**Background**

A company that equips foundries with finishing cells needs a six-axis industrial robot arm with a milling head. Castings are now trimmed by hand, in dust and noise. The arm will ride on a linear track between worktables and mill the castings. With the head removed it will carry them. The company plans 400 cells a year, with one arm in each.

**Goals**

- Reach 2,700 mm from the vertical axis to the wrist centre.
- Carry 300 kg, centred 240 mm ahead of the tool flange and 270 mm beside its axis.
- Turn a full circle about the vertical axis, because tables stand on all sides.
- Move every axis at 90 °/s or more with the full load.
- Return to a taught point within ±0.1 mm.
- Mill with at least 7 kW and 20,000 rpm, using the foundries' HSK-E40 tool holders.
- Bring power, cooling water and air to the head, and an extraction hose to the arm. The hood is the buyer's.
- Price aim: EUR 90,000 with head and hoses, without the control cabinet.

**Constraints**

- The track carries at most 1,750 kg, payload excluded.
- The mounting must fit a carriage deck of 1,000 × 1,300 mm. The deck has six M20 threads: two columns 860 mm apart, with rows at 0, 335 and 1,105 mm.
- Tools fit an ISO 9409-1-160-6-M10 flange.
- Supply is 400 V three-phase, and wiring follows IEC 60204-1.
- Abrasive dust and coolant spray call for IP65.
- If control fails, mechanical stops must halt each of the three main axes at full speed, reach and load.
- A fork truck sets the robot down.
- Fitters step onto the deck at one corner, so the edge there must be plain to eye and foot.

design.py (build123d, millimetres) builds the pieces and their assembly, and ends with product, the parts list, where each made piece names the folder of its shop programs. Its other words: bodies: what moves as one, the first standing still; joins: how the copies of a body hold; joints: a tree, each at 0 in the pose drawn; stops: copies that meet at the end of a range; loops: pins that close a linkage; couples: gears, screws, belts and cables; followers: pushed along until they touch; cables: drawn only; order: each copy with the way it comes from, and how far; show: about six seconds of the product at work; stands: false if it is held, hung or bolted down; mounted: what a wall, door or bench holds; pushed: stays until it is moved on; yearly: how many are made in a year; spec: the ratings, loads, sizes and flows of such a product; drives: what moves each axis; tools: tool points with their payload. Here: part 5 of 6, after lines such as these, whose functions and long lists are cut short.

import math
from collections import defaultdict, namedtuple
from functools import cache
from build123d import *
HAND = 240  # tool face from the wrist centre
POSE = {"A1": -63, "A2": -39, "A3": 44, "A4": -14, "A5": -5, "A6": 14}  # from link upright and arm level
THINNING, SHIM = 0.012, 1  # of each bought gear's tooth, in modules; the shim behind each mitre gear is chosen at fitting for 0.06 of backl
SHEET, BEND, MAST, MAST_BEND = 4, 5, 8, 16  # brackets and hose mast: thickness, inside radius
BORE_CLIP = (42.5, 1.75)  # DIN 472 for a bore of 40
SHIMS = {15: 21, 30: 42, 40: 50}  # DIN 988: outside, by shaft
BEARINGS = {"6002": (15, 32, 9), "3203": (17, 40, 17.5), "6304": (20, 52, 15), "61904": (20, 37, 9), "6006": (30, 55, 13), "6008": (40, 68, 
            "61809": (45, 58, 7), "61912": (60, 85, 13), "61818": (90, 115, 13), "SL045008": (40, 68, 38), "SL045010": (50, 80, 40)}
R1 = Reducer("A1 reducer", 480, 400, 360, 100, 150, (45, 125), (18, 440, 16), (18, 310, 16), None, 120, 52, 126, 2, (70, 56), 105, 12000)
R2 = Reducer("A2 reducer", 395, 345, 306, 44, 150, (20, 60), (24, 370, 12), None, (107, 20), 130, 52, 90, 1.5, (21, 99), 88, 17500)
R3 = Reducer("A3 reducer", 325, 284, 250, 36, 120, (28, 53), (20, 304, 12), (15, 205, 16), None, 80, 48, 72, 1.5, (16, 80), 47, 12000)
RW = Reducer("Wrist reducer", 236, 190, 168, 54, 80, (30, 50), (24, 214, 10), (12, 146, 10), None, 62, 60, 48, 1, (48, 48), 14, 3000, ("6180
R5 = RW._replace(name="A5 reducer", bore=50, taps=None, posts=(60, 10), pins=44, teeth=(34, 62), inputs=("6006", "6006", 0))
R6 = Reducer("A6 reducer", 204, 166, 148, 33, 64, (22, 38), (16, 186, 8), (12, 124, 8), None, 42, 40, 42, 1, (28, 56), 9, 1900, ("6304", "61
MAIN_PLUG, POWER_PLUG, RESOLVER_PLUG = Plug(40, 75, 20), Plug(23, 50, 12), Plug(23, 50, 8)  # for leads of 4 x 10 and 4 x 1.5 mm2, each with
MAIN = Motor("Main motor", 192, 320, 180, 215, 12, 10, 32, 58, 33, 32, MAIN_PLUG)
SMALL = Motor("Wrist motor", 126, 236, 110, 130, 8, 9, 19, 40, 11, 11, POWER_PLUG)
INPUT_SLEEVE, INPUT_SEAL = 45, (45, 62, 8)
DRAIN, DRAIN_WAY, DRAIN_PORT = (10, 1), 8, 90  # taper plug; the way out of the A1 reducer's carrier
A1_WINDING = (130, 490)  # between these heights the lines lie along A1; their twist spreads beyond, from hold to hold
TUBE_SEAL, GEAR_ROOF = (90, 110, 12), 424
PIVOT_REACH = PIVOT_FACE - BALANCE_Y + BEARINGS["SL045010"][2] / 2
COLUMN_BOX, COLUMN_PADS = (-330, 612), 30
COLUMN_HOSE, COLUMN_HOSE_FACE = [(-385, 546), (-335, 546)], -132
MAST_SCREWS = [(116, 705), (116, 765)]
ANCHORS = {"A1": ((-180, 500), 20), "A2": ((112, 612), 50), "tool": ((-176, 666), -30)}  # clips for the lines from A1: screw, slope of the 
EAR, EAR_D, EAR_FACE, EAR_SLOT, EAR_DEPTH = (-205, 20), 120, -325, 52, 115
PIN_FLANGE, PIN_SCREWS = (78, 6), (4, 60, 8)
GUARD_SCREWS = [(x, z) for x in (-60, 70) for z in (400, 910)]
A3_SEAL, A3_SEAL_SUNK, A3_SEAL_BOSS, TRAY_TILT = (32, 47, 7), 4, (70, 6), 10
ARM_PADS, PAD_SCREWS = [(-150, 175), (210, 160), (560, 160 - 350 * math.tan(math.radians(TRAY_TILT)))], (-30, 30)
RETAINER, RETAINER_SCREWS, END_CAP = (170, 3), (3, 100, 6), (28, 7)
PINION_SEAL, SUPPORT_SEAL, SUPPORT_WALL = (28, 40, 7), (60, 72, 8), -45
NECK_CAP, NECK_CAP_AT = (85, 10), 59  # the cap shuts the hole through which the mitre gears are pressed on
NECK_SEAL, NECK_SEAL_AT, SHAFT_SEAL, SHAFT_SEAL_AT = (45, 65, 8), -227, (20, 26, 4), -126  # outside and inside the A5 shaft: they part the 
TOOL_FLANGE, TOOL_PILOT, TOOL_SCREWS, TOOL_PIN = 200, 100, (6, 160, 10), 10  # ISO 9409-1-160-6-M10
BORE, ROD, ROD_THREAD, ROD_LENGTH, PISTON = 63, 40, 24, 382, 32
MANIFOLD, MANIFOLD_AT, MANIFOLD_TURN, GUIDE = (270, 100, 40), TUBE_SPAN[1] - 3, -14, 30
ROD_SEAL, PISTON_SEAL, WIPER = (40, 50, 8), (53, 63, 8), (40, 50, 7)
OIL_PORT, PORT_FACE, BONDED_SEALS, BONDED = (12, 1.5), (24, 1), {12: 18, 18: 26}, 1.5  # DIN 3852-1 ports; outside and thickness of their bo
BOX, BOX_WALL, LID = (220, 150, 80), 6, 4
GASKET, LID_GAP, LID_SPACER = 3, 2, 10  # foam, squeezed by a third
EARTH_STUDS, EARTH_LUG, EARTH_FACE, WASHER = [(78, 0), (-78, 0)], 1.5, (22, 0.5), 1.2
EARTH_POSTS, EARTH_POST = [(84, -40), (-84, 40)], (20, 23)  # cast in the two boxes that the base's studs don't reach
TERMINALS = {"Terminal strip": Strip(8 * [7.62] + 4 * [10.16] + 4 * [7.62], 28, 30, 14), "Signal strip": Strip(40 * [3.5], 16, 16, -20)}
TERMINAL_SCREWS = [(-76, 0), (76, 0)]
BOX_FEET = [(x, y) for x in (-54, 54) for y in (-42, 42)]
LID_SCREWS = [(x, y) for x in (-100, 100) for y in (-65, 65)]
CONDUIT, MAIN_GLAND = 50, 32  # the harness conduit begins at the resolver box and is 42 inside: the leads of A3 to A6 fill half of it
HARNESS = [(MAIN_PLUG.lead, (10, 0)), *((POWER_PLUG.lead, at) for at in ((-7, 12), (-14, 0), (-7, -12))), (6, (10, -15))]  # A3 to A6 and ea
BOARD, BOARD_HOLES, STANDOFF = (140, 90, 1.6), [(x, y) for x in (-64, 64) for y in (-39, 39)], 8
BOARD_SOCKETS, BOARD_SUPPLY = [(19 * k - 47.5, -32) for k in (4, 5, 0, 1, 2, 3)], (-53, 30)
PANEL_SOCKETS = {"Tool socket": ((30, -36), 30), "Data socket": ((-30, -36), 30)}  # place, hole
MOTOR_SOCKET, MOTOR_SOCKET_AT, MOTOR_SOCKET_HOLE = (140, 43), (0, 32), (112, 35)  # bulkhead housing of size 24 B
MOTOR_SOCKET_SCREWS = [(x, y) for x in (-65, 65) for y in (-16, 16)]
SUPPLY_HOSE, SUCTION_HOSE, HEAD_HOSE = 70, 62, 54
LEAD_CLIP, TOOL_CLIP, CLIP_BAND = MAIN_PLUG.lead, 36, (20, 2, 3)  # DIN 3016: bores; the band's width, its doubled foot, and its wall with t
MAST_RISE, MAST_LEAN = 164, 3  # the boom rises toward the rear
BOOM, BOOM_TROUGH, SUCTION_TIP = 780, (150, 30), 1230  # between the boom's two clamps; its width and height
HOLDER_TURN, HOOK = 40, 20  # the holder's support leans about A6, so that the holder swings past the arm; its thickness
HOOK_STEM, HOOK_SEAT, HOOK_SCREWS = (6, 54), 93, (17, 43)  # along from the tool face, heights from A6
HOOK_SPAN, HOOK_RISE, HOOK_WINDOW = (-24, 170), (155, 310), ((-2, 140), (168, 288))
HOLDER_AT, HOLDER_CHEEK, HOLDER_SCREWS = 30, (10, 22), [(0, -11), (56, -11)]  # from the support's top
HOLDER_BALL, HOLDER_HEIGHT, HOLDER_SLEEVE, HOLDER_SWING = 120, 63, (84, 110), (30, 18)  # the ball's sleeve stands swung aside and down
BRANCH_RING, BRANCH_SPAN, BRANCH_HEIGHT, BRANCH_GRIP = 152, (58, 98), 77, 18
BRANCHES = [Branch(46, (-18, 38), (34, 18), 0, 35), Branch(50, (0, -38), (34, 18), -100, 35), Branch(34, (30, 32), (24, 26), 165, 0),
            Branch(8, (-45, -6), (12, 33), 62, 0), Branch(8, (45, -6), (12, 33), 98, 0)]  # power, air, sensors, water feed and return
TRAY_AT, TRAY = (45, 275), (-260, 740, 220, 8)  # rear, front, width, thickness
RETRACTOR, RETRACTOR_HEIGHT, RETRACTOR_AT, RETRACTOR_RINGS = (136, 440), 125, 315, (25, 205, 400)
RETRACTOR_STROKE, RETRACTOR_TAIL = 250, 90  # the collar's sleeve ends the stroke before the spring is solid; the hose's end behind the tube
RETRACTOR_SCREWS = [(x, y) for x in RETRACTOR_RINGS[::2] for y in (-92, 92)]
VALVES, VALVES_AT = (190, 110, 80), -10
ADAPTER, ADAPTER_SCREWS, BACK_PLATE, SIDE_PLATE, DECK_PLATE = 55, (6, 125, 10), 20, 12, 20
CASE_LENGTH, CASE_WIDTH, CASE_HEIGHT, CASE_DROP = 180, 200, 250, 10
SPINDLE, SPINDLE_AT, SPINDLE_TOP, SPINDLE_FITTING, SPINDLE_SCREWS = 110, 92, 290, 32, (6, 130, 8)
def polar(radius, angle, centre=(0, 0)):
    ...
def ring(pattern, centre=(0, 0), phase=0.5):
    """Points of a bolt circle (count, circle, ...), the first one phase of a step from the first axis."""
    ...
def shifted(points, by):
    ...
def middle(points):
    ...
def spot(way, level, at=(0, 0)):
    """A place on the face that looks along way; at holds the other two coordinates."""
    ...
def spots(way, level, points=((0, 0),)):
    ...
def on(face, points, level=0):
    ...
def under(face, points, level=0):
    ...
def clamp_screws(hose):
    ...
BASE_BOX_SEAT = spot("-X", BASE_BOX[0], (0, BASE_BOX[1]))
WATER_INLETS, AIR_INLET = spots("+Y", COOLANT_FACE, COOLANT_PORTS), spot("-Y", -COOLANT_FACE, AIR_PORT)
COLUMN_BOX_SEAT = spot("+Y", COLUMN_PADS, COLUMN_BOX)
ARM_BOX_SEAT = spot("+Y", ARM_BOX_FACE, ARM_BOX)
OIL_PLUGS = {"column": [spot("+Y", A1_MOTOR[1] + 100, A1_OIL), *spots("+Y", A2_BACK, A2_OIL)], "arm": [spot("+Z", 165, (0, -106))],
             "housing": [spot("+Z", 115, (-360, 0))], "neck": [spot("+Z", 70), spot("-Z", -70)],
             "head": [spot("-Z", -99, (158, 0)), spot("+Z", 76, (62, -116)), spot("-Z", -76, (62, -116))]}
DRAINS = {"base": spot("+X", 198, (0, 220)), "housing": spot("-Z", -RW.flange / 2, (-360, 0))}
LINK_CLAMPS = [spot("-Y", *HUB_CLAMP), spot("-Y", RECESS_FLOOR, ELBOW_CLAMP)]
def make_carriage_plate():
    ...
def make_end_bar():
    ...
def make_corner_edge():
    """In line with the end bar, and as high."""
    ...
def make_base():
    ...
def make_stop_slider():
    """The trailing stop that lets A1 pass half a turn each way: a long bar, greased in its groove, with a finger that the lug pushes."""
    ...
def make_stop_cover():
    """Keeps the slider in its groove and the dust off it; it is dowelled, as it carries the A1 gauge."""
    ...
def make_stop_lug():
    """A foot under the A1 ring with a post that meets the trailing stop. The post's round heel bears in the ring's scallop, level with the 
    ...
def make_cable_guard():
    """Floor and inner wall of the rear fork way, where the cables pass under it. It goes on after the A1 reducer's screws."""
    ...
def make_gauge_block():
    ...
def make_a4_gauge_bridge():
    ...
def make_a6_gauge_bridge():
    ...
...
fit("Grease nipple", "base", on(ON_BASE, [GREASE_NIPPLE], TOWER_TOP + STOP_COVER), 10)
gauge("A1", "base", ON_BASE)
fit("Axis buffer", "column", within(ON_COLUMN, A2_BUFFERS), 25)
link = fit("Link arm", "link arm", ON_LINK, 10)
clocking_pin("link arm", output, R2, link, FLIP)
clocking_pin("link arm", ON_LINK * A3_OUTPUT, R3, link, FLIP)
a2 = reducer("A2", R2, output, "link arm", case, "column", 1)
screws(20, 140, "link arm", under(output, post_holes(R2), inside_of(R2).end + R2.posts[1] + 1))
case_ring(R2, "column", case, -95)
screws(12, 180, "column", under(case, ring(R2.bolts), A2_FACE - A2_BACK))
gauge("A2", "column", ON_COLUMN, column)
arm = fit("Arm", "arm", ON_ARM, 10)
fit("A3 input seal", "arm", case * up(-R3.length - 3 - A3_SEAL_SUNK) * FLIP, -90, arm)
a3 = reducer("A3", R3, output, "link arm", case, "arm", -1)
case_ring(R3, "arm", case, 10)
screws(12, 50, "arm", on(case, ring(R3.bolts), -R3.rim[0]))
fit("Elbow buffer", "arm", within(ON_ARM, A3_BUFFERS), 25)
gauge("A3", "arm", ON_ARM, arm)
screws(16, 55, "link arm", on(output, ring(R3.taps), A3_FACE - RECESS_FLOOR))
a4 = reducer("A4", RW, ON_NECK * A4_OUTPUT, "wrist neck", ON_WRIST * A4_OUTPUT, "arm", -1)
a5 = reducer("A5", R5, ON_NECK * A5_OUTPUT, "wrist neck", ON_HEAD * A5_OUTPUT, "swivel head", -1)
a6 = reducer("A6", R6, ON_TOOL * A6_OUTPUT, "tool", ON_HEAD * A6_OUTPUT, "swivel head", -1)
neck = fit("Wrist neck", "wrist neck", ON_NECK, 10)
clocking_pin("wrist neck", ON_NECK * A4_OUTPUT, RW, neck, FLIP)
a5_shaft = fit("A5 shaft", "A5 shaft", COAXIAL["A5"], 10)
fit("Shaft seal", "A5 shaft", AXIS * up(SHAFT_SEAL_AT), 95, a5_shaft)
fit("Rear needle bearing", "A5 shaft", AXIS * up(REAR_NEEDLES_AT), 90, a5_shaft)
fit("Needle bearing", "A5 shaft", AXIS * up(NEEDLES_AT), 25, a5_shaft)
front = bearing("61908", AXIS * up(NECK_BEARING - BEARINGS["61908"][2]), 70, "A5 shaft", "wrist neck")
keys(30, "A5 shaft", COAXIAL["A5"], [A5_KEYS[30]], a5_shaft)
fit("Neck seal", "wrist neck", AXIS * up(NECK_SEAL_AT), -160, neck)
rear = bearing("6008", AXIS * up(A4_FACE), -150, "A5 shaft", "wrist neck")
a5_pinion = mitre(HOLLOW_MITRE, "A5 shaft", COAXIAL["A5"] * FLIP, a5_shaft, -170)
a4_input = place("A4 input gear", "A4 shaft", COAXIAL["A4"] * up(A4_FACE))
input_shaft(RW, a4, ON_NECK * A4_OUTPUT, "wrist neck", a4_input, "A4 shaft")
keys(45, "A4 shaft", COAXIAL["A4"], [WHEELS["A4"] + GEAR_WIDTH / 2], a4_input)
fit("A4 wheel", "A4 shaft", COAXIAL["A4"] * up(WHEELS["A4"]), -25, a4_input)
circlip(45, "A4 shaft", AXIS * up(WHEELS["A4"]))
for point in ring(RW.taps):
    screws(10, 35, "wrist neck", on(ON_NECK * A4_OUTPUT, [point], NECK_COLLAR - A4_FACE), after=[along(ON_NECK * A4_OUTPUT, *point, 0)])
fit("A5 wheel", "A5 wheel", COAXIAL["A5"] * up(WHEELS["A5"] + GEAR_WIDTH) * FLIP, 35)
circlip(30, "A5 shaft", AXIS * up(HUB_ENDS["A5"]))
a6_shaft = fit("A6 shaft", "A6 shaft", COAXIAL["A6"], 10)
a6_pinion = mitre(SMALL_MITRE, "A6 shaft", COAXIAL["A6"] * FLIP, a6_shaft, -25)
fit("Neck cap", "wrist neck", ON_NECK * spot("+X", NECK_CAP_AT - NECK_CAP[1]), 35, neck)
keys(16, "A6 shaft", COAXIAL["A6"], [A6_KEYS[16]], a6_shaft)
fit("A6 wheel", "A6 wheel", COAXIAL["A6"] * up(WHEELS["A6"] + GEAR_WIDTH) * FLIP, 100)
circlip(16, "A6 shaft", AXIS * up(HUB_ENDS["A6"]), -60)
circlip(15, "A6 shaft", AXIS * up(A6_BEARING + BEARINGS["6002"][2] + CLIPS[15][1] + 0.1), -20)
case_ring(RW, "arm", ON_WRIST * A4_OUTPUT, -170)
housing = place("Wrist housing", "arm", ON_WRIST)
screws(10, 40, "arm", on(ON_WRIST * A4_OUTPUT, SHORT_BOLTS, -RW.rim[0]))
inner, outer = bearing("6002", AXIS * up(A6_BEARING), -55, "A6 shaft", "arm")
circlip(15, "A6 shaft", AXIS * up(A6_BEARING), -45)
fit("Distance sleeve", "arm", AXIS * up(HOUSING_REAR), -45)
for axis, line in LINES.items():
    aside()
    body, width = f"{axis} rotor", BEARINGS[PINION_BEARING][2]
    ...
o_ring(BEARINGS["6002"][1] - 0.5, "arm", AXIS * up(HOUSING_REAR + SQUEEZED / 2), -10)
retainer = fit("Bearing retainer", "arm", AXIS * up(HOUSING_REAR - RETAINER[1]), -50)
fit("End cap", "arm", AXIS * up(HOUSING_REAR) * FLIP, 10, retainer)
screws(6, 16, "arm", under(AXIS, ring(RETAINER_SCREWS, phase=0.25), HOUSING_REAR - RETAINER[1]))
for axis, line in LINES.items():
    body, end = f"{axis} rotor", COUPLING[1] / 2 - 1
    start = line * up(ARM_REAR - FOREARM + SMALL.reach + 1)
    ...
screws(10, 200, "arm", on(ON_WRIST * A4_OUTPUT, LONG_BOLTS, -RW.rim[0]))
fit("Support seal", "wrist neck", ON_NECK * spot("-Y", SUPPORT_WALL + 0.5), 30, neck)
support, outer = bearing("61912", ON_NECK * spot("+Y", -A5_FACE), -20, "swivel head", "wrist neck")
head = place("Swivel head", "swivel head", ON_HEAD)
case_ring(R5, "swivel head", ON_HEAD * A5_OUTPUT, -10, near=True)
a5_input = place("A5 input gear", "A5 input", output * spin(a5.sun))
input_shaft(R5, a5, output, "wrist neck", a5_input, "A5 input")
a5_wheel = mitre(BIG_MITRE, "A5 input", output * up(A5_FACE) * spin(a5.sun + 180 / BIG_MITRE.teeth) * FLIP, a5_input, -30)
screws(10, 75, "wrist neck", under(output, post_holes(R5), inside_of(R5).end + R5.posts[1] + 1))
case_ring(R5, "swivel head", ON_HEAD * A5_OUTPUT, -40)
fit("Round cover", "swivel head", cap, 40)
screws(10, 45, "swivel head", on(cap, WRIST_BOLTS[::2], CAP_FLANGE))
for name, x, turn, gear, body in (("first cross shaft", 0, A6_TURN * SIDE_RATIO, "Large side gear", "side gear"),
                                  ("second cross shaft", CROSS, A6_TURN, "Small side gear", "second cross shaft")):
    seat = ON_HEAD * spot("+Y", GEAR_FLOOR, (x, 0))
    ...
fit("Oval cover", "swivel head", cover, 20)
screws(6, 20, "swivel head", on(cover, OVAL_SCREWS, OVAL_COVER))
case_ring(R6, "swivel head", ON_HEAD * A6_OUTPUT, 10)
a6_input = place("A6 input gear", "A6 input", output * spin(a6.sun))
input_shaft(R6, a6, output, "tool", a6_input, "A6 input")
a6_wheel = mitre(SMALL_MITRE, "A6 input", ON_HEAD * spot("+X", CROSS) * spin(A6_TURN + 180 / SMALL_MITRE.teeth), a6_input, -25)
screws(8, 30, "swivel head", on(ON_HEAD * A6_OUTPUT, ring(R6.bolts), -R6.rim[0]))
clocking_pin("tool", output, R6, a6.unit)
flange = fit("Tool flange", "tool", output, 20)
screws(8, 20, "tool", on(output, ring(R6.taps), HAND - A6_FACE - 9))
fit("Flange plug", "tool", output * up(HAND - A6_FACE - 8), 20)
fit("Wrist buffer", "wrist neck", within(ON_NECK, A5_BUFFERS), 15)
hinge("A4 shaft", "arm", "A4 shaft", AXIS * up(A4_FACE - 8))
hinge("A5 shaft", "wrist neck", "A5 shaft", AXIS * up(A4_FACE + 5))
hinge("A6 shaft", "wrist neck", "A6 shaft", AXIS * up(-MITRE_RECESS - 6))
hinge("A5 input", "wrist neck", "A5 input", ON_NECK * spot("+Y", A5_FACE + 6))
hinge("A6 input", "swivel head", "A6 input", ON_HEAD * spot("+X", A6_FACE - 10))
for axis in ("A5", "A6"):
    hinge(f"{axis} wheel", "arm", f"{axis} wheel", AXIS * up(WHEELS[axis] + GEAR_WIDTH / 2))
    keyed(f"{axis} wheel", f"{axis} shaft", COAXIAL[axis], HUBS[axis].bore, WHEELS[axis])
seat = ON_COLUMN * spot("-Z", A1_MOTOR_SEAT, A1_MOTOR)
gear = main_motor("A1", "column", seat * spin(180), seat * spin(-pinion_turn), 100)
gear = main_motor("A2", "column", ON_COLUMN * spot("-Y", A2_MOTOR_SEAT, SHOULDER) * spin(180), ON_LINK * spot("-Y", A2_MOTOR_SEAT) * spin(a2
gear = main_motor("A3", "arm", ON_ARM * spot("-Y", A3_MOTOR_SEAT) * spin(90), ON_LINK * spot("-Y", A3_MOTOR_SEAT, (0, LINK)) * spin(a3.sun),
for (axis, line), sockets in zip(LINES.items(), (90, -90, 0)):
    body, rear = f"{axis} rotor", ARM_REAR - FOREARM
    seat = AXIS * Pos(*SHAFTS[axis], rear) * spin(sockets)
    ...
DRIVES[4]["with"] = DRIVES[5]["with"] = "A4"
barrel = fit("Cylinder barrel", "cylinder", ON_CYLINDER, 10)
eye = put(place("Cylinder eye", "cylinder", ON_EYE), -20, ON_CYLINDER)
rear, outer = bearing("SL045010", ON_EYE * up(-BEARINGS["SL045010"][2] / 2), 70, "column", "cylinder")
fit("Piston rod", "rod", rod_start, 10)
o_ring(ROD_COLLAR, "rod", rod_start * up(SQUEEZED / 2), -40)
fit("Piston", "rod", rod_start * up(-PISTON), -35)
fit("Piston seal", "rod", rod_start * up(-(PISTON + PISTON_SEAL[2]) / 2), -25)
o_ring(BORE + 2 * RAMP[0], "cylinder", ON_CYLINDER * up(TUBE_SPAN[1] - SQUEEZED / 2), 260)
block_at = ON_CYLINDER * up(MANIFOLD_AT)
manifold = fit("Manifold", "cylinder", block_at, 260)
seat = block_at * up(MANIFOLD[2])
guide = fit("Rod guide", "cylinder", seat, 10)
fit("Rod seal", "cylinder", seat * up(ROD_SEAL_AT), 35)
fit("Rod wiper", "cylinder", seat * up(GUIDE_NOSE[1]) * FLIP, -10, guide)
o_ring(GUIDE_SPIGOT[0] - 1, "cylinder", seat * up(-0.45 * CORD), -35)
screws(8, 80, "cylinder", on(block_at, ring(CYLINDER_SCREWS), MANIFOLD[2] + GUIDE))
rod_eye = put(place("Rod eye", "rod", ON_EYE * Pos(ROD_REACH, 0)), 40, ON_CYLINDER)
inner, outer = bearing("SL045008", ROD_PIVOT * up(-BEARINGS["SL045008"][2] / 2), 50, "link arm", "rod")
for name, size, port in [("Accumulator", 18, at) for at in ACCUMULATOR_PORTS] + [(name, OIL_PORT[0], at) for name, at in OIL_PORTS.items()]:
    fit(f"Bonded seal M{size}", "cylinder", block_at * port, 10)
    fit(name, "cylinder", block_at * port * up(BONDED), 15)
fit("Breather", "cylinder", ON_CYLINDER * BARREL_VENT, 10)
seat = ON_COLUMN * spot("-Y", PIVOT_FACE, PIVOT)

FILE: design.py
fit("Thrust ring", "column", seat, -35)
bring("counterbalance", -160, ON_CYLINDER, path=[along(ON_CYLINDER, z=-160), along(seat, z=300)])
join(rear, fit("Pivot pin", "column", seat, 170))
screws(16, 180, "column", seat * up(PIVOT_REACH + 10))
seat = ON_LINK * spot("-Y", EAR_FACE, EAR)
join(inner, fit("Rod pin", "link arm", seat, 125))
screws(8, 20, "link arm", on(seat, ring(PIN_SCREWS), PIN_FLANGE[1]))
hinge("cylinder", "column", "cylinder", REAR_PIVOT)
JOINTS.append({"name": "rod", "type": "slide", "on": "cylinder", "moves": "rod", "at": list((block_at * up(MANIFOLD[2] + GUIDE)).position), "axis": along(ON_CYLINDER)})
LOOPS.append({"between": ["rod", "link arm"], "at": list(ROD_PIVOT.position), "axis": along(ROD_PIVOT)})

# Every gear room has its plugs: A1, A2, A3, the spur stage with A4, the neck with A5, the side gears, and A6. A3 and A6 are turned plug down to drain.
for part, body, frame, size in (("column", "column", ON_COLUMN, 22), ("arm", "arm", ON_ARM, 22), ("housing", "arm", ON_WRIST, 18), ("neck", "wrist neck", ON_NECK, 18),
                                ("head", "swivel head", ON_HEAD, 18)):
    fit(f"Oil plug M{size}", body, within(frame, OIL_PLUGS[part]), 20)
fit("Drain plug", "arm", ON_WRIST * DRAINS["housing"], 12)
gauge("A4", "arm", ON_WRIST, housing)
gauge("A5", "wrist neck", ON_NECK, neck)
gauge("A6", "swivel head", ON_HEAD, head)

# Boxes, board and plugs
BASE_BOX_AT, COLUMN_BOX_AT, ARM_BOX_AT = ON_BASE * BASE_BOX_SEAT, ON_COLUMN * COLUMN_BOX_SEAT, ON_ARM * ARM_BOX_SEAT
BOXES = {"Connector box": ("Connector panel", "base", BASE_BOX_AT), "Resolver box": ("Box lid", "column", COLUMN_BOX_AT), "Arm box": ("Box lid", "arm", ARM_BOX_AT)}
TERMINALS_AT = {name: ARM_BOX_AT * Pos(0, strip.across, BOX_WALL) for name, strip in TERMINALS.items()}
EARTH_TAILS = {}  # in each box: of the lug for the earth wire, and of those for the lid's strap
for name, (lid, body, frame) in BOXES.items():
    conduits, glands = BOX_ENTRIES[name]
    aside()
    fit(name, body, frame, 20)
    for fitting, places in conduits.items():
        (_, nut), wall = FITTINGS[fitting], CLAMPED_WALLS.get((name, fitting), BOX_WALL + 0.5)
        fit(fitting, body, within(frame, places), 18)
        fit(nut, body, [frame * at * up(-wall - 6) for at in places], -12, after=[along(frame, z=BOX[2])])
    fit("Cable gland", body, within(frame, glands), 10)
    bring(name.lower(), 60, frame)
    screws(6, 16, body, on(frame, BOX_FEET, BOX_WALL), BOX[2] + 20)
    if name == "Resolver box":
        fit("Board spacer", body, on(frame, BOARD_HOLES, BOX_WALL), 10)
        fit("Resolver board", body, frame * up(BOX_WALL + STANDOFF), 80)
        screws(3, 6, body, on(frame, BOARD_HOLES, BOX_WALL + STANDOFF + BOARD[2]))
    if name == "Arm box":
        for strip, seat in TERMINALS_AT.items():
            fit(strip, body, seat, BOX[2])
            screws(4, 8, body, on(seat, TERMINAL_SCREWS, 3), BOX[2])
    studs, level, length = (EARTH_STUDS, BOX_WALL - EARTH_FACE[1], 20) if body == "base" else (EARTH_POSTS, EARTH_POST[1], 16)
    lugs = [at * spin(turn) for at, turn in zip(on(frame, studs, level + WASHER), (90, -90) if name == "Arm box" else (0, 180))]
    fit("Contact washer M8", body, on(frame, studs, level), BOX[2])
    fit("Earth lug", body, lugs, BOX[2])
    screws(8, length, body, [at * up(EARTH_LUG) for at in lugs], BOX[2] + 20)
    fit("Lid gasket", body, frame * up(BOX[2] - (GASKET - LID_GAP) / 2), 10)
    fit("Lid spacer", body, on(frame, LID_SCREWS, BOX[2]), 10)
    aside()
    fit(lid, body, frame * up(BOX[2] + LID_GAP), 10)
    screws(8, 16, body, on(frame, EARTH_STUDS[1:], BOX[2] + LID_GAP + LID))
    lugs += under(frame, EARTH_STUDS[1:], BOX[2] + LID_GAP - WASHER)
    for piece, level in (("Contact washer M8", -WASHER), ("Earth lug", 0), ("Nut", EARTH_LUG)):
        fit(piece, body, lugs[2] * up(level), 20)
    bring(f"{name.lower()} lid", 30, frame)
    fit("Contact washer M6", body, on(frame, LID_SCREWS, BOX[2] + LID_GAP + LID), 10)
    screws(6, 16, body, on(frame, LID_SCREWS, BOX[2] + LID_GAP + LID + WASHER))
    EARTH_TAILS[body] = [at * spot("+Y", 23, (0, 4.1)) for at in lugs]
PANEL = BASE_BOX_AT * up(BOX[2] + LID_GAP + LID)
SOCKETS = {"Motor socket": PANEL * Pos(*MOTOR_SOCKET_AT), **{name: PANEL * Pos(*at) for name, (at, _) in PANEL_SOCKETS.items()}}
for name, seat in SOCKETS.items():
    fit(name, "base", seat, 25)
    screws(4, 8, "base", on(seat, ring((4, PANEL_SOCKETS[name][1] + 26)) if name in PANEL_SOCKETS else MOTOR_SOCKET_SCREWS, 4))

# Milling head
face = ON_TOOL * spot("+X", HAND)
fit("Tool pin", "tool", face * Pos(TOOL_SCREWS[1] / 2, 0, -11), 20, flange)
fit("Tool adapter", "tool", face * spin(HOLDER_TURN), 20)
screws(10, 35, "tool", on(face, ring(TOOL_SCREWS), ADAPTER - 35))
aside()
fit("Back plate", "tool", face * up(ADAPTER), 20)
sides = [ON_CASE * spot("-Y", -CASE_INSIDE / 2), ON_CASE * spot("+Y", CASE_INSIDE / 2)]
fit("Side plate", "tool", sides, 10)
screws(6, 35, "tool", under(face, BACK_HOLES, ADAPTER))
bring("spindle case", 30, face)
screws(10, 40, "tool", on(face, ring(ADAPTER_SCREWS, phase=0), ADAPTER + BACK_PLATE), CASE_LENGTH + 45)
for level in DECK_LEVELS:
    fit("Deck plate", "tool", ON_CASE * up(level - DECK_PLATE / 2), math.copysign(30, level))
fit("Front plate", "tool", ON_CASE * spot("+X", CASE_LENGTH - DECK_PLATE), 30)
screws(6, 16, "tool", [at for side in sides for at in on(side, SIDE_SCREWS, SIDE_PLATE - 6)])
SPINDLE_SEAT = ON_CASE * Pos(SPINDLE_AT, 0, -CASE_HEIGHT / 2)
spindle = put(place("Spindle body", "tool", SPINDLE_SEAT) + place("Spindle rotor", "spindle", SPINDLE_SEAT), -400)
screws(8, 30, "tool", under(SPINDLE_SEAT, ring(SPINDLE_SCREWS), -14))
hinge("spindle", "tool", "spindle", SPINDLE_SEAT)
DRIVES.append({"joint": "spindle", "by": spindle, "rated": 6, "peak": 8, "speed": 24000 * 6})

# Hose package
CLAMPS = defaultdict(list)


def clamp(hose, body, seat, nuts=True, packing=0):
    """Thin sheet takes nuts; link arm, mast and tray are tapped."""
    fit(HOLDERS[hose], body, seat, 10)
    screws(8, 20 if nuts else 16 + packing, body, on(seat, clamp_screws(hose), 8))
    if nuts:
        fit("Nut", body, under(seat, clamp_screws(hose), -SHEET), 10)
    CLAMPS[hose].append((body, seat * spot("+Y", 0, (0, hose_centre(hose)))))


seat = ON_COLUMN * spot("-Y", COLUMN_HOSE_FACE, middle(COLUMN_HOSE)) * spin(90)
fit("Hose bracket", "column", seat, 10, after=[along(seat, -40, 0, 0), along(seat, z=250)])
screws(8, 16, "column", within(ON_COLUMN, spots("-Y", COLUMN_HOSE_FACE - SHEET, COLUMN_HOSE)))
for hose, at in BRACKET_CLAMPS:
    clamp(hose, "column", seat * at)
for at in LINK_CLAMPS:
    clamp(CONDUIT, "link arm", ON_LINK * at, nuts=False)
seat = ON_COLUMN * spot("+Y", COLUMN_PADS, middle(MAST_SCREWS)) * spin(MAST_LEAN - 90)
fit("Hose mast", "column", seat, 20, after=[along(ON_COLUMN, z=300)])
screws(8, 20, "column", within(ON_COLUMN, spots("+Y", COLUMN_PADS + MAST, MAST_SCREWS)))
boom = seat * MAST_CLAMP * Pos(0, -BOOM / 2)
fit("Hose boom", "column", boom, 10)
clamp(SUCTION_HOSE, "column", boom * BOOM_CLAMPS[0], nuts=False, packing=SHEET)
clamp(SUCTION_HOSE, "column", boom * BOOM_CLAMPS[1])
aside()
fit("Hose guard", "link arm", ON_GUARD, 10)
for hose, seat in GUARD_CLAMPS:
    clamp(hose, "link arm", ON_GUARD * seat)
bring("hose guard", 40, ON_GUARD)
screws(8, 16, "link arm", on(ON_GUARD, shifted(GUARD_SCREWS, (0, -GUARD_MIDDLE)), SHEET))
for k, (x, top) in enumerate(ARM_PADS):
    fit("Front tray bracket" if k else "Rear tray bracket", "arm", ON_ARM * Pos(x, 0, top), 10)
screws(8, 20, "arm", [ON_ARM * Pos(x, y, top + SHEET) for x, top in ARM_PADS for y in PAD_SCREWS])
aside()
fit("Hose tray", "arm", ON_TRAY, 10)
clamp(CONDUIT, "arm", ON_TRAY * UNDER_TRAY, nuts=False)
bring("hose tray", 100, ON_TRAY)
screws(8, 20, "arm", on(ON_TRAY, TRAY_SCREWS, TRAY[3]))
fit("Nut", "arm", under(ON_TRAY, TRAY_SCREWS, -SHEET), 10, after=[along(ON_TRAY, 0, 200, 0)])
for hose, seat in TRAY_CLAMPS:
    clamp(hose, "arm", ON_TRAY * seat, nuts=False)
VALVE_SEAT, RETRACTOR_SEAT = ON_TRAY * Pos(VALVES_AT, 0, TRAY[3]), ON_TRAY * Pos(RETRACTOR_AT, 0, TRAY[3])
fit("Valve terminal", "arm", VALVE_SEAT, 10)
screws(6, 16, "arm", on(VALVE_SEAT, VALVE_SCREWS, 8))
RETRACTOR_AXIS = RETRACTOR_SEAT * spot("+X", 0, (0, RETRACTOR_HEIGHT))
put(place("Retractor", "arm", RETRACTOR_SEAT) + place("Retractor collar", "arm", RETRACTOR_AXIS * up(10)) + place("Retractor spring", "arm", RETRACTOR_AXIS * up(50)), 10)
screws(8, 16, "arm", on(RETRACTOR_SEAT, RETRACTOR_SCREWS, 8))
put(place("Head support", "tool", ON_HOOK * spot("-Y", HOOK / 2)), 30, ON_HOOK)
screws(8, 90, "tool", on(ON_HOOK, [(x, 0) for x in HOOK_SCREWS], HOOK_WINDOW[1][0]), after=[along(ON_HOOK, 0, -40, 0)])
fit("Head holder", "tool", ON_HOLDER, 30)
screws(8, 25, "tool", within(ON_HOLDER, spots("+Y", HOOK / 2 + HOLDER_CHEEK[0], HOLDER_SCREWS)))

EYES = {}
for line, (at, slope) in ANCHORS.items():
    piece, bore = ("Tool line clip", TOOL_CLIP) if line == "tool" else ("Lead clip", LEAD_CLIP)
    seat = ON_COLUMN * spot("+Y", COLUMN_PADS, at) * spin(-slope)
    past_motor = [along(ON_COLUMN, 30, 0, -40), along(seat, z=300)] if line == "A2" else None
    fit(piece, "column", seat, 10, after=past_motor)
    screws(8, 16, "column", seat * up(CLIP_BAND[1]))
    EYES[line] = seat * clip_eye(bore)

for body, sockets in MOTORS.values():
    for plug, socket in sockets:
        fit(PLUGS[plug], body, socket, 14, after=[along(socket, 50, 0, 0)])

# ---------------------------------------------------------------- cables and hoses
CABLES = []
POWER, SIGNAL, EARTH, AIR = "#d86a1c plastic", "#2b2b2b plastic", "#9db52c plastic", "#3f63b8 plastic"
FRAMES = {"base": ON_BASE, "column": ON_COLUMN, "link arm": ON_LINK, "arm": ON_ARM, "tool": ON_TOOL}


def via(body, *points):
    return [(body, (FRAMES[body] * Pos(p)).position, None) for p in points]


def through(body, frame, *levels, way=1):
    return [(body, (frame * up(z)).position, along(frame, z=way)) for z in levels or [0]]


def cable(d, finish, *stretches):
    points = [p for stretch in stretches for p in stretch]
    legs = [(b[1] - a[1]) / (b[1] - a[1]).length ** 2 for a, b in zip(points, points[1:])]
    ways = [list((a + b).normalized()) for a, b in zip(legs[:1] + legs, legs + legs[-1:])]
    CABLES.append({"d": d, "finish": finish, "through": [[body, list(at), given or way] for (body, at, given), way in zip(points, ways)]})


def riser(at, *below):
    """In a slack bow under the cable guard, and loose up the cable tube. It is laid straight at A1 = 0, the middle of the range, and winds as the column turns."""
    (x, y), (low, high) = at, A1_WINDING
    lay = Vector(-y, x) * math.radians(POSE["A1"]) + Vector(0, 0, high - low)
    return via("base", *below) + [(body, (FRAMES[body] * Pos(x, y, z)).position, along(FRAMES[body], *lay.normalized())) for body, z in (("base", low), ("column", high))]


def clipped(line, at=(0, 0), way=1):
    return through("column", EYES[line] * Pos(*at), -way * CLIP_BAND[0] / 2, way * CLIP_BAND[0] / 2, way=way)


def from_base(entry):
    return through("base", BASE_BOX_AT * entry, 4, 24)


def motor_leads(axis, box, glands, *routes):
    """Power and resolver lead, or with one gland the resolver lead alone."""
    body, sockets = MOTORS[axis]
    for gland, (plug, socket), route in zip(glands, sockets[-len(glands):], routes):
        cable(plug.lead, SIGNAL if plug is RESOLVER_PLUG else POWER, through(body, box * gland, -14, 24), via(body, *route), through(body, socket, plug.length, way=-1))


def main_lead(axis, entry, *route):
    """The power leads of A1 and A2 run in free air; a clip on the column keeps the twist off each plug."""
    body, ((plug, socket), _) = MOTORS[axis]
    cable(plug.lead, POWER, from_base(entry), *route, through(body, socket, plug.length, way=-1))


# Inside the connector box: the cores from the sockets to the fittings in its floor
for d, finish, socket, x, entry in ((32, POWER, "Motor socket", 0, HARNESS_ENTRY), (14, POWER, "Motor socket", 40, A1_ENTRY), (14, POWER, "Motor socket", -40, A2_ENTRY),
                                    (9, POWER, "Tool socket", -6, SPINDLE_ENTRY), (6, SIGNAL, "Tool socket", 6, VALVE_ENTRY), (9, SIGNAL, "Data socket", 0, DATA_ENTRY)):
    cable(d, finish, through("base", SOCKETS[socket] * Pos(x, 0), -20, way=-1), through("base", BASE_BOX_AT * entry, -15, 4))

# In each box: the earth wire to its own stud, and a strap from the second stud to the lid
for body, source, wire, strap in (("base", SOCKETS["Motor socket"] * Pos(51, 0, -20), [(-417, 67, 69), (-416, 68, 69)], [(-432, -78, 172)]),
                                  ("column", COLUMN_BOX_AT * COLUMN_CONDUITS[0] * Pos(*HARNESS[-1][1], 4), [], [(-396, 56, 622), (-394, 80, 658)]),
                                  ("arm", ARM_BOX_AT * ARM_CONDUITS[0] * Pos(-6, 16, -15), [(385, 213, -42), (352, 211, 2)], [(294, 193, -62), (289, 204, -8), (267, 209, 8)])):
    own, box, lid = EARTH_TAILS[body]
    cable(6, EARTH, through(body, source, way=-1), via(body, *wire), through(body, own, way=-1))
    cable(4, EARTH, through(body, box), via(body, *strap), through(body, lid, way=-1))

# Thirteen lines pass A1 singly, with no conduit: greased robot leads and hoses with PUR sheaths, for torsion of 360 degrees a metre each way.
# Glands and hose tails hold them on the base, glands and clips on the column, and nothing ties them in between
HARNESS_ROUTES = [(0, riser((-21, -14), (-183, -47, 15), (-132, -48, 19), (-79, -41, 34)), [(-76, 5, 583), (-109, 38, 604)]),
                  (3, riser((-12, 26), (-260, 53, 48), (-171, 62, 15), (-69, 47, 49)), [(-60, 56, 570), (-121, 81, 600)]),
                  (2, riser((29, -4), (-265, 24, 30), (-200, 37, 17), (37, -2, 77)), [(4, 3, 579), (-72, 48, 629)]),
                  (1, riser((0, 16), (-297, -12, 54), (-247, 8, 26), (-126, -10, 31)), [(-16, 36, 556), (-97, 12, 618)]),
                  (4, riser((-8, -23), (-253, 3, 64), (-152, -17, 15), (-26, -28, 63)), [(-55, 1, 622), (-145, 43, 612)])]  # its hole in the base's gland, its way up, its way on the column
for (d, at), finish, (hole, rise, route) in zip(HARNESS, 4 * (POWER,) + (EARTH,), HARNESS_ROUTES):
    cable(d, finish, through("base", BASE_BOX_AT * HARNESS_GLANDS[0] * Pos(*HARNESS[hole][1]), 4, 28), rise,
          via("column", *route), through("column", COLUMN_BOX_AT * HARNESS_GLANDS[1] * Pos(*at), 28, 4, way=-1))
cable(9, SIGNAL, from_base(DATA_ENTRY), riser((6, 4), (-214, -39, 45), (-161, -33, 43), (-106, -26, 41)),
      via("column", (-67, 11, 561), (-116, 22, 571)), through("column", COLUMN_BOX_AT * DATA_GLAND, 24, -14, way=-1))
main_lead("A1", A1_ENTRY, riser((17, -20), (-219, 26, 39), (-111, 8, 15), (-44, -13, 32)), via("column", (-26, 5, 566), (-71, 26, 576)),
          clipped("A1"), via("column", (-278, 132, 459), (-214, 226, 477), (-169, 228, 512)))
main_lead("A2", A2_ENTRY, riser((22, 14), (-241, -60, 61), (-119, -70, 17), (5, -13, 45)), via("column", (40, 30, 567)),
          clipped("A2", way=-1), via("column", (173, 100, 700), (214, 174, 711)))

# The harness conduit runs from the resolver box through four holders and the link arm to the arm box
held = CLAMPS[CONDUIT]
cable(CONDUIT, "black rubber", through("column", COLUMN_BOX_AT * COLUMN_CONDUITS[1], 4, 28), via("column", (-600, 8, 557), (-583, -110, 470)), through(*held[0], 20, -20, way=-1),
      via("column", (-224, -332, 413), (52, -366, 432), (207, -368, 418), (370, -308, 503)), through(*held[1], -20, 20), via("link arm", (8, -271, 150), (0, -282, 600), (-4, -297, 990)),
      through(*held[2], -20, 20), via("link arm", (58, -374, 1265)), via("arm", (94, -402, 230), (280, -223, 217)), through(*held[3], -20, 20), via("arm", (577, 82, 120), (585, 146, 28)),
      through("arm", ARM_BOX_AT * ARM_CONDUITS[0], 28, 4, way=-1))
motor_leads("A1", COLUMN_BOX_AT, COLUMN_GLANDS[:1], [(-310, 120, 770), (-232, 170, 699), (-173, 184, 622)])
motor_leads("A2", COLUMN_BOX_AT, COLUMN_GLANDS[1:], [(-220, 160, 790), (-115, 290, 760), (60, 285, 710), (135, 199, 697), (192, 141, 694)])
motor_leads("A3", ARM_BOX_AT, ARM_GLANDS[:2], [(208, 173, 142), (98, 160, 148)], [(220, 150, 140), (40, 150, 134)])
motor_leads("A4", ARM_BOX_AT, ARM_GLANDS[2:4], [(260, 130, 160), (-100, 120, 175), (-220, 60, 165)], [(280, 115, 180), (-100, 105, 190), (-230, 40, 175)])
motor_leads("A5", ARM_BOX_AT, ARM_GLANDS[6:], [(145, 175, -80), (85, 165, -122), (-80, 160, -140), (-190, 165, -166), (-238, 115, -178), (-240, 30, -180), (-244, -45, -176)],
            [(155, 170, -100), (90, 152, -132), (-80, 150, -152), (-200, 160, -186), (-255, 110, -192), (-258, 0, -184)])
motor_leads("A6", ARM_BOX_AT, ARM_GLANDS[4:6], [(145, 205, -25), (112, 205, -105), (0, 195, -122), (-130, 170, -116)], [(155, 212, -48), (118, 218, -112), (0, 212, -116), (-140, 180, -104)])

# Inside the resolver box: from each resolver lead to its socket on the board, and the board's supply
entries = COLUMN_GLANDS + [COLUMN_CONDUITS[1] * Pos(*polar(19, 180 + 20 * k)) for k in range(4)] + [DATA_GLAND]

for entry, (x, y) in zip(entries, BOARD_SOCKETS + [BOARD_SUPPLY]):
    cable(4, "#2f7d43 plastic", through("column", COLUMN_BOX_AT * entry, -14, way=-1), through("column", COLUMN_BOX_AT * Pos(x, y, BOX_WALL + STANDOFF + BOARD[2]), 8.6, way=-1))

# The power leads of A3 to A6 run straight through the resolver box. In the arm box the harness and each motor's leads meet at the two terminal strips.
# Each lead goes through its gland with bare crimp contacts, which then latch into its plug.
cable(32, POWER, through("column", COLUMN_BOX_AT * COLUMN_CONDUITS[0] * Pos(-2, 3), 4, -15, way=-1), through("column", COLUMN_BOX_AT * COLUMN_CONDUITS[1], -14))
for (name, strip), d, lead, finish, glands in zip(TERMINALS.items(), (22, 14), (8, 6), (POWER, SIGNAL), (ARM_GLANDS[::2], ARM_GLANDS[1::2])):
    poles, share = [TERMINALS_AT[name] * Pos(x, 0, strip.height) for x in pole_places(strip)], len(strip.poles) // 4
    cable(d, finish, through("arm", ARM_BOX_AT * ARM_CONDUITS[0] * Pos(strip.across * 0.6, 0), 4, -15, way=-1), through("arm", poles[-2] * spot("+X", 0, (0, d / 2)), way=-1))
    for gland, k in zip(glands, (2, 3, 1, 0)):
        cable(lead, finish, through("arm", poles[k * share]), through("arm", ARM_BOX_AT * gland, -14))

# The spindle's lead and two water hoses, and the valves' lead and air line, through A1 and over the column into the supply hose
supply, suction = CLAMPS[SUPPLY_HOSE], CLAMPS[SUCTION_HOSE]
OVER_COLUMN = [(-280, 20, 762, 72), (-420, -30, 780, 105), (-650, -90, 675, 160), (-607, -178, 482, 230)]  # x, y, z, and how far the bundle has turned over
WATER = ("#3f63b8 plastic", "#b9c0cc plastic")
FEED, RETURN, BLOWN = (through("base", ON_BASE * port, -34, way=-1) for port in WATER_INLETS + [AIR_INLET])
TOOL_LINES = [(POWER, from_base(SPINDLE_ENTRY) + riser((-28, 4), (-244, -24, 62), (-138, 18, 39), (-86, 31, 42)), [(-55, 39, 579), (-89, 42, 617)]),
              (SIGNAL, from_base(VALVE_ENTRY) + riser((-27, 19), (-282, 2, 96), (-145, -9, 11), (-93, 14, 60)), [(-14, 33, 605), (-34, 45, 650)]),
              (WATER[0], FEED + riser((9, 29), (-204, 35, 70), (-137, 29, 55), (-19, 12, 68)), [(-5, 27, 606), (-44, 35, 665)]),
              (WATER[1], RETURN + riser((1, -30), (-311, 35, 132), (-273, 12, 58), (-130, -62, 42)), [(-14, -20, 590), (-97, 55, 669)]),
              (AIR, BLOWN + riser((-5, -3), (-331, -26, 127), (-139, -36, 52), (-92, -11, 60)), [(-42, -15, 580), (-100, 56, 656)])]
for (d, (down, across)), (finish, rise, route) in zip(TOOL_STAR, TOOL_LINES):
    bundle = [(x - down * math.cos(math.radians(turn)), side - across, z - down * math.sin(math.radians(turn))) for x, side, z, turn in OVER_COLUMN]
    cable(d, finish, rise, via("column", *route), clipped("tool", (down, across)), via("column", *bundle), through(supply[0][0], supply[0][1] * Pos(across, down), 60, way=-1))
# The supply hose's loop stands out from the column, with slack for the whole range of A2
cable(SUPPLY_HOSE, "#26272a plastic", through(*supply[0], 60, -20, way=-1), via("column", (-55, -607, 469), (53, -663, 443), (176, -672, 441), (264, -646, 520), (260, -597, 629)),
      through(*supply[1], -20, 20), via("link arm", (-225, -419, 690)), through(*supply[2], -20, 20),
      via("arm", (-290, -385, -40), (-430, -300, 118), (-464, -173, 280), (-373, -75, 373)), through(*supply[3], -20, 60, way=-1)[::-1])
# The extraction hose is drawn from its free end behind the boom to its holder on the arm, without hood and extractor
cable(SUCTION_HOSE, "#d6bfa4 plastic", through(*suction[1], BOOM - SUCTION_TIP, -20, 20), through(*suction[0], -20, 20),
      via("column", (335, 210, 885), (515, 130, 710), (650, -55, 505), (655, -180, 400), (605, -305, 380), (510, -400, 480)), through(*suction[2], -20, 20), through(*suction[3], -20, 20),
      via("arm", (-45, -410, 20), (-90, -400, 110), (-55, -315, 225), (-25, -220, 315), (-80, -150, 415), (-175, -135, 460), (-330, 15, 430)), through(*suction[4], -20, 20, way=-1)[::-1])
for d, finish, across, route in ((10, AIR, 16, [(-103, -24, 377)]), (6, SIGNAL, -16, [(-94, -12, 366)])):
    cable(d, finish, through("arm", supply[3][1] * Pos(across, 12), -20, way=-1), via("arm", *route), through("arm", VALVE_SEAT * spot("-X", 15 - VALVES[0] / 2, (-across - 20, 22)), way=-1))
# Every line that enters the retractor's hose lies in a loop that is longer than the stroke
for k, (y, finish, route) in enumerate(((-30, AIR, [(-52, 2, 459), (-30, 100, 484), (100, 120, 462), (210, 34, 402)]), (-10, WATER[1], [(-29, 22, 448), (-4, 126, 468), (124, 133, 445), (211, 39, 389)]),
                                        (10, AIR, [(-10, 52, 449), (25, 146, 445), (144, 146, 424), (214, 50, 380)]), (30, "black rubber", [(20, 72, 437), (50, 168, 425), (164, 164, 402), (218, 58, 366)]))):
    cable(10, finish, through("arm", VALVE_SEAT * Pos(26 * k - 65, y), VALVES[2]), via("arm", *route), through("arm", RETRACTOR_AXIS * Pos(*polar(13, 120 - 60 * k)), -RETRACTOR_TAIL))
for d, finish, across, end, route in ((12, POWER, 0, (0, 0), [(-84, 48, 420), (-60, 180, 381), (61, 253, 348), (163, 151, 349), (196, 32, 369)]),
                                      (10, WATER[0], 13, polar(13, 180), [(-80, 34, 385), (-48, 178, 389), (58, 241, 350), (149, 146, 351), (174, 8, 375)]),
                                      (10, WATER[1], -13, polar(13, 240), [(-79, 21, 400), (-70, 186, 378), (62, 264, 346), (174, 154, 342), (208, 34, 354)])):
    cable(d, finish, through("arm", supply[3][1] * Pos(across, -12), -20, way=-1), via("arm", *route), through("arm", RETRACTOR_AXIS * Pos(*end), -RETRACTOR_TAIL))
cable(HEAD_HOSE, "#26272a plastic", through("arm", RETRACTOR_AXIS, -RETRACTOR_TAIL, RETRACTOR[1] + 10), via("arm", (915, 60, 200), (885, 230, 75), (925, 375, -15), (1065, 385, -25)),
      via("tool", (-15, 250, 70), (50, 125, 175), (85, -10, 255)), through("tool", ON_HOLDER * HOLDER_INLET, HOLDER_SLEEVE[1], HOLDER_BALL / 3, way=-1))
# Over the head the power conduit lies in a wide round loop, with the others inside it
HEAD_LOOPS = [[(465, -260, 370), (525, -145, 365), (540, -50, 295), (500, -10, 230)], [(425, -195, 250)], [(430, -215, 355), (410, -50, 340), (390, -5, 265)],
              [(445, -245, 280), (485, -125, 320), (465, -20, 305), (430, 20, 245)], [(425, -180, 295), (440, -40, 310), (415, 15, 270)]]
for branch, inlet, route, finish in zip(BRANCHES, SPINDLE_INLETS, HEAD_LOOPS, 3 * ("#26272a plastic",) + WATER):
    cable(branch.d, finish, through("tool", ON_HOLDER * HOLDER_OUTLETS * Pos(*branch.outlet), -BRANCH_GRIP, 0), via("tool", *route), through("tool", SPINDLE_SEAT * inlet, SPINDLE_FITTING, way=-1))


def copies(name, piece):
    return [at * piece for at in PLACES[name]]


if __name__ == "__main__":
    assembly = Compound(children=[
        *copies("Base", make_base()),  # Base
        *copies("Column", make_column()),  # Column
        *copies("Link arm", make_link_arm()),  # Link arm
        *copies("Wrist neck", make_wrist_neck()),  # Wrist neck
        *copies("Swivel head", make_swivel_head()),  # Swivel head
        *copies("Arm", make_arm()),  # Arm
        *copies("Resolver box", make_resolver_box()),  # Resolver box
        *copies("Wrist housing", make_wrist_housing()),  # Wrist housing
        *copies("Connector box", make_connector_box()),  # Connector box
        *copies("Arm box", make_arm_box()),  # Arm box
        *copies("A4 pinion", make_a4_pinion()),  # A4 pinion
        *copies("A5 pinion", make_a5_pinion()),  # A5 pinion
        *copies("A6 pinion", make_a6_pinion()),  # A6 pinion
        *copies("A5 shaft", make_a5_shaft()),  # A5 shaft
        *copies("A6 shaft", make_a6_shaft()),  # A6 shaft
        *copies("Cross shaft", make_cross_shaft()),  # Cross shaft
        *copies("Pivot pin", make_pivot_pin()),  # Pivot pin
        *copies("Rod pin", make_rod_pin()),  # Rod pin
        *copies("Tool flange", make_tool_flange()),  # Tool flange
        *copies("Stop lug", make_stop_lug()),  # Stop lug
        *copies("Piston rod", make_piston_rod()),  # Piston rod
        *copies("A4 wheel", make_a4_wheel()),  # A4 wheel
        *copies("A5 wheel", make_a5_wheel()),  # A5 wheel
        *copies("A6 wheel", make_a6_wheel()),  # A6 wheel
        *copies("Large side gear", make_large_side_gear()),  # Large side gear
        *copies("Small side gear", make_small_side_gear()),  # Small side gear
        *copies("Drive shaft", make_drive_shaft()),  # Drive shaft
        *copies("Coupling", make_coupling()),  # Coupling
        *copies("Bearing spacer", make_bearing_spacer()),  # Bearing spacer
        *copies("Seal carrier", make_seal_carrier()),  # Seal carrier
        *copies("Distance sleeve", make_distance_sleeve()),  # Distance sleeve
        *copies("Bearing sleeve", make_bearing_sleeve()),  # Bearing sleeve
        *copies("Cable tube", make_cable_tube()),  # Cable tube
        *copies("Stop slider", make_stop_slider()),  # Stop slider
        *copies("Rod eye", make_rod_eye()),  # Rod eye
        *copies("Manifold", make_manifold()),  # Manifold
        *copies("Thrust ring", make_thrust_ring()),  # Thrust ring
        *copies("Cylinder eye", make_cylinder_eye()),  # Cylinder eye
        *copies("Cylinder barrel", make_cylinder_barrel()),  # Cylinder barrel
        *copies("Hose mast", make_hose_mast()),  # Hose mast
        *copies("Hose boom", make_hose_boom()),  # Hose boom
        *copies("Piston", make_piston()),  # Piston
        *copies("Rod guide", make_rod_guide()),  # Rod guide
        *copies("Carriage plate", make_carriage_plate()),  # Carriage plate
        *copies("End bar", make_end_bar()),  # End bar
        *copies("Corner edge", make_corner_edge()),  # Corner edge
        *copies("Stop cover", make_stop_cover()),  # Stop cover
        *copies("Cable guard", make_cable_guard()),  # Cable guard
        *copies("Gauge block", make_gauge_block()),  # Gauge block
        *copies("A4 gauge bridge", make_a4_gauge_bridge()),  # A4 gauge bridge
        *copies("A6 gauge bridge", make_a6_gauge_bridge()),  # A6 gauge bridge
        *copies("Hose guard", make_hose_guard()),  # Hose guard
        *copies("Hose bracket", make_hose_bracket()),  # Hose bracket
        *copies("Rear tray bracket", make_rear_tray_bracket()),  # Rear tray bracket
        *copies("Front tray bracket", make_front_tray_bracket()),  # Front tray bracket
        *copies("Box lid", make_box_lid()),  # Box lid
        *copies("Connector panel", make_connector_panel()),  # Connector panel
        *copies("Bearing retainer", make_bearing_retainer()),  # Bearing retainer
        *copies("Head support", make_head_support()),  # Head support
        *copies("Oval cover", make_oval_cover()),  # Oval cover
        *copies("Round cover", make_round_cover()),  # Round cover
        *copies("Tool adapter", make_tool_adapter()),  # Tool adapter
        *copies("Back plate", make_back_plate()),  # Back plate
        *copies("Hose tray", make_hose_tray()),  # Hose tray
        *copies("Side plate", make_side_plate()),  # Side plate
        *copies("Deck plate", make_deck_plate()),  # Deck plate
        *copies("Front plate", make_front_plate()),  # Front plate
        *copies("Lid gasket", make_lid_gasket()),  # Lid gasket
        *copies("Resolver board", make_resolver_board()),  # Resolver board
        *copies("A1 reducer case", make_reducer_case(R1)),  # A1 reducer case
        *copies("A1 reducer carrier", make_reducer_carrier(R1)),  # A1 reducer carrier
        *copies("A1 reducer disc", make_reducer_disc(R1)),  # A1 reducer disc
        *copies("A1 reducer crank", make_reducer_crank(R1)),  # A1 reducer crank
        *copies("A1 reducer inner race", make_inner_ring(*main_bearing(R1))),  # A1 reducer inner race
        *copies("A1 reducer outer race", make_outer_ring(*main_bearing(R1))),  # A1 reducer outer race
        *copies("A1 reducer seal", make_lip_seal(*output_seal(R1))),  # A1 reducer seal
        *copies("A1 reducer gear", make_reducer_gear(R1)),  # A1 reducer gear
        *copies("A1 centre gear", make_a1_centre_gear()),  # A1 centre gear
        *copies("A1 input gear", make_a1_input_gear()),  # A1 input gear
        *copies("A2 reducer case", make_reducer_case(R2)),  # A2 reducer case
        *copies("A2 reducer carrier", make_reducer_carrier(R2)),  # A2 reducer carrier
        *copies("A2 reducer disc", make_reducer_disc(R2)),  # A2 reducer disc
        *copies("A2 reducer crank", make_reducer_crank(R2)),  # A2 reducer crank
        *copies("A2 reducer inner race", make_inner_ring(*main_bearing(R2))),  # A2 reducer inner race
        *copies("A2 reducer outer race", make_outer_ring(*main_bearing(R2))),  # A2 reducer outer race
        *copies("A2 reducer seal", make_lip_seal(*output_seal(R2))),  # A2 reducer seal
        *copies("A2 reducer gear", make_reducer_gear(R2)),  # A2 reducer gear
        *copies("A2 input gear", make_a2_input_gear()),  # A2 input gear
        *copies("A3 reducer case", make_reducer_case(R3)),  # A3 reducer case
        *copies("A3 reducer carrier", make_reducer_carrier(R3)),  # A3 reducer carrier
        *copies("A3 reducer disc", make_reducer_disc(R3)),  # A3 reducer disc
        *copies("A3 reducer crank", make_reducer_crank(R3)),  # A3 reducer crank
        *copies("A3 reducer inner race", make_inner_ring(*main_bearing(R3))),  # A3 reducer inner race
        *copies("A3 reducer outer race", make_outer_ring(*main_bearing(R3))),  # A3 reducer outer race
        *copies("A3 reducer seal", make_lip_seal(*output_seal(R3))),  # A3 reducer seal
        *copies("A3 reducer gear", make_reducer_gear(R3)),  # A3 reducer gear
        *copies("A3 input gear", make_a3_input_gear()),  # A3 input gear
        *copies("Wrist reducer case", make_reducer_case(RW)),  # Wrist reducer case
        *copies("Wrist reducer carrier", make_reducer_carrier(RW)),  # Wrist reducer carrier
        *copies("Wrist reducer disc", make_reducer_disc(RW)),  # Wrist reducer disc
        *copies("Wrist reducer crank", make_reducer_crank(RW)),  # Wrist reducer crank
        *copies("Wrist reducer inner race", make_inner_ring(*main_bearing(RW))),  # Wrist reducer inner race
        *copies("Wrist reducer outer race", make_outer_ring(*main_bearing(RW))),  # Wrist reducer outer race
        *copies("Wrist reducer seal", make_lip_seal(*output_seal(RW))),  # Wrist reducer seal
        *copies("Wrist reducer gear", make_reducer_gear(RW)),  # Wrist reducer gear
        *copies("A4 input gear", make_a4_input_gear()),  # A4 input gear
        *copies("A5 reducer case", make_reducer_case(R5)),  # A5 reducer case
        *copies("A5 reducer carrier", make_reducer_carrier(R5)),  # A5 reducer carrier
        *copies("A5 reducer disc", make_reducer_disc(R5)),  # A5 reducer disc
        *copies("A5 reducer crank", make_reducer_crank(R5)),  # A5 reducer crank
        *copies("A5 reducer inner race", make_inner_ring(*main_bearing(R5))),  # A5 reducer inner race
        *copies("A5 reducer outer race", make_outer_ring(*main_bearing(R5))),  # A5 reducer outer race
        *copies("A5 reducer seal", make_lip_seal(*output_seal(R5))),  # A5 reducer seal

        *copies("A5 reducer gear", make_reducer_gear(R5)),  # A5 reducer gear
        *copies("A5 input gear", make_a5_input_gear()),  # A5 input gear
        *copies("A6 reducer case", make_reducer_case(R6)),  # A6 reducer case
        *copies("A6 reducer carrier", make_reducer_carrier(R6)),  # A6 reducer carrier
        *copies("A6 reducer disc", make_reducer_disc(R6)),  # A6 reducer disc
        *copies("A6 reducer crank", make_reducer_crank(R6)),  # A6 reducer crank
        *copies("A6 reducer inner race", make_inner_ring(*main_bearing(R6))),  # A6 reducer inner race
        *copies("A6 reducer outer race", make_outer_ring(*main_bearing(R6))),  # A6 reducer outer race
        *copies("A6 reducer seal", make_lip_seal(*output_seal(R6))),  # A6 reducer seal
        *copies("A6 reducer gear", make_reducer_gear(R6)),  # A6 reducer gear
        *copies("A6 input gear", make_a6_input_gear()),  # A6 input gear
        *copies("Main motor housing", make_motor_housing(MAIN)),  # Main motor housing
        *copies("Main motor cover", make_motor_cover(MAIN)),  # Main motor cover
        *copies("Main motor stator", make_motor_stator(MAIN)),  # Main motor stator
        *copies("Main motor rotor", make_motor_rotor(MAIN)),  # Main motor rotor
        *copies("Main motor brake", make_motor_brake(MAIN)),  # Main motor brake
        *copies("Main motor bearing", make_motor_bearing(MAIN)),  # Main motor bearing
        *copies("Main motor resolver", make_motor_resolver()),  # Main motor resolver
        *copies("Wrist motor housing", make_motor_housing(SMALL)),  # Wrist motor housing
        *copies("Wrist motor cover", make_motor_cover(SMALL)),  # Wrist motor cover
        *copies("Wrist motor stator", make_motor_stator(SMALL)),  # Wrist motor stator
        *copies("Wrist motor rotor", make_motor_rotor(SMALL)),  # Wrist motor rotor
        *copies("Wrist motor brake", make_motor_brake(SMALL)),  # Wrist motor brake
        *copies("Wrist motor bearing", make_motor_bearing(SMALL)),  # Wrist motor bearing
        *copies("Wrist motor resolver", make_motor_resolver()),  # Wrist motor resolver
        *copies("Bearing 6002 inner", make_inner_ring(*BEARINGS["6002"])),  # Bearing 6002 inner
        *copies("Bearing 6002 outer", make_outer_ring(*BEARINGS["6002"])),  # Bearing 6002 outer
        *copies("Bearing 3203 inner", make_inner_ring(*BEARINGS["3203"])),  # Bearing 3203 inner
        *copies("Bearing 3203 outer", make_outer_ring(*BEARINGS["3203"])),  # Bearing 3203 outer
        *copies("Bearing 6008 inner", make_inner_ring(*BEARINGS["6008"])),  # Bearing 6008 inner
        *copies("Bearing 6008 outer", make_outer_ring(*BEARINGS["6008"])),  # Bearing 6008 outer
        *copies("Bearing 61904 inner", make_inner_ring(*BEARINGS["61904"])),  # Bearing 61904 inner
        *copies("Bearing 61904 outer", make_outer_ring(*BEARINGS["61904"])),  # Bearing 61904 outer
        *copies("Bearing 6304 inner", make_inner_ring(*BEARINGS["6304"])),  # Bearing 6304 inner
        *copies("Bearing 6304 outer", make_outer_ring(*BEARINGS["6304"])),  # Bearing 6304 outer
        *copies("Bearing 6006 inner", make_inner_ring(*BEARINGS["6006"])),  # Bearing 6006 inner
        *copies("Bearing 6006 outer", make_outer_ring(*BEARINGS["6006"])),  # Bearing 6006 outer
        *copies("Bearing 61809 inner", make_inner_ring(*BEARINGS["61809"])),  # Bearing 61809 inner
        *copies("Bearing 61809 outer", make_outer_ring(*BEARINGS["61809"])),  # Bearing 61809 outer
        *copies("Bearing 61908 inner", make_inner_ring(*BEARINGS["61908"])),  # Bearing 61908 inner
        *copies("Bearing 61908 outer", make_outer_ring(*BEARINGS["61908"])),  # Bearing 61908 outer
        *copies("Bearing 61912 inner", make_inner_ring(*BEARINGS["61912"])),  # Bearing 61912 inner
        *copies("Bearing 61912 outer", make_outer_ring(*BEARINGS["61912"])),  # Bearing 61912 outer
        *copies("Bearing 61818 inner", make_inner_ring(*BEARINGS["61818"])),  # Bearing 61818 inner
        *copies("Bearing 61818 outer", make_outer_ring(*BEARINGS["61818"])),  # Bearing 61818 outer
        *copies("Bearing SL045008 inner", make_inner_ring(*BEARINGS["SL045008"])),  # Bearing SL045008 inner
        *copies("Bearing SL045008 outer", make_outer_ring(*BEARINGS["SL045008"])),  # Bearing SL045008 outer
        *copies("Bearing SL045010 inner", make_inner_ring(*BEARINGS["SL045010"])),  # Bearing SL045010 inner
        *copies("Bearing SL045010 outer", make_outer_ring(*BEARINGS["SL045010"])),  # Bearing SL045010 outer
        *copies("Circlip 15", make_circlip(15)),  # Circlip 15
        *copies("Circlip 16", make_circlip(16)),  # Circlip 16
        *copies("Circlip 17", make_circlip(17)),  # Circlip 17
        *copies("Circlip 20", make_circlip(20)),  # Circlip 20
        *copies("Circlip 30", make_circlip(30)),  # Circlip 30
        *copies("Circlip 45", make_circlip(45)),  # Circlip 45
        *copies("Circlip 90", make_circlip(90)),  # Circlip 90
        *copies("Bore circlip", make_split_ring(36, *BORE_CLIP)),  # Bore circlip
        *copies("Key 15", make_key(15)),  # Key 15
        *copies("Key 16", make_key(16)),  # Key 16
        *copies("Key 17", make_key(17)),  # Key 17
        *copies("Key 19", make_key(19)),  # Key 19
        *copies("Key 30", make_key(30)),  # Key 30
        *copies("Key 40", make_key(40)),  # Key 40
        *copies("Key 45", make_key(45)),  # Key 45
        *copies("Shim 15", make_ring(15.1, SHIMS[15], SHIM)),  # Shim 15
        *copies("Shim 30", make_ring(30.1, SHIMS[30], SHIM)),  # Shim 30
        *copies("Shim 40", make_ring(40.1, SHIMS[40], SHIM)),  # Shim 40
        *copies("Tube seal", make_lip_seal(*TUBE_SEAL)),  # Tube seal
        *copies("A2 input seal", make_lip_seal(*INPUT_SEAL)),  # A2 input seal
        *copies("A3 input seal", make_lip_seal(*A3_SEAL)),  # A3 input seal
        *copies("Pinion seal", make_lip_seal(*PINION_SEAL)),  # Pinion seal
        *copies("Support seal", make_lip_seal(*SUPPORT_SEAL)),  # Support seal
        *copies("Neck seal", make_lip_seal(*NECK_SEAL)),  # Neck seal
        *copies("Shaft seal", make_lip_seal(*SHAFT_SEAL)),  # Shaft seal
        *copies("Rod seal", make_lip_seal(*ROD_SEAL)),  # Rod seal
        *copies("Piston seal", make_ring(PISTON_SEAL[0], BORE + 0.8, PISTON_SEAL[2])),  # Piston seal
        *copies("End cap", make_sealing_cap(*END_CAP)),  # End cap
        *copies("Neck cap", make_sealing_cap(*NECK_CAP)),  # Neck cap
        *copies("Flange plug", make_taper_plug(18)),  # Flange plug
        *copies("Drain plug", make_taper_plug(DRAIN[0])),  # Drain plug
        *copies("Burst plug", make_burst_plug()),  # Burst plug
        *copies("Bonded seal M12", make_ring(12.7, BONDED_SEALS[12], BONDED)),  # Bonded seal M12
        *copies("Bonded seal M18", make_ring(18.7, BONDED_SEALS[18], BONDED)),  # Bonded seal M18
        *copies("Rod wiper", make_lip_seal(*WIPER)),  # Rod wiper
        *copies("Breather", make_breather()),  # Breather
        *copies("Coolant coupling", make_coolant_coupling()),  # Coolant coupling
        *copies("Air coupling", make_coolant_coupling()),  # Air coupling
        *copies("Terminal strip", make_terminal_strip(TERMINALS["Terminal strip"])),  # Terminal strip
        *copies("Signal strip", make_terminal_strip(TERMINALS["Signal strip"])),  # Signal strip
        *copies("Contact washer M6", make_ring(6.4, 12, WASHER)),  # Contact washer M6
        *copies("Contact washer M8", make_ring(8.4, 16, WASHER)),  # Contact washer M8
        *copies("Earth lug", make_earth_lug()),  # Earth lug
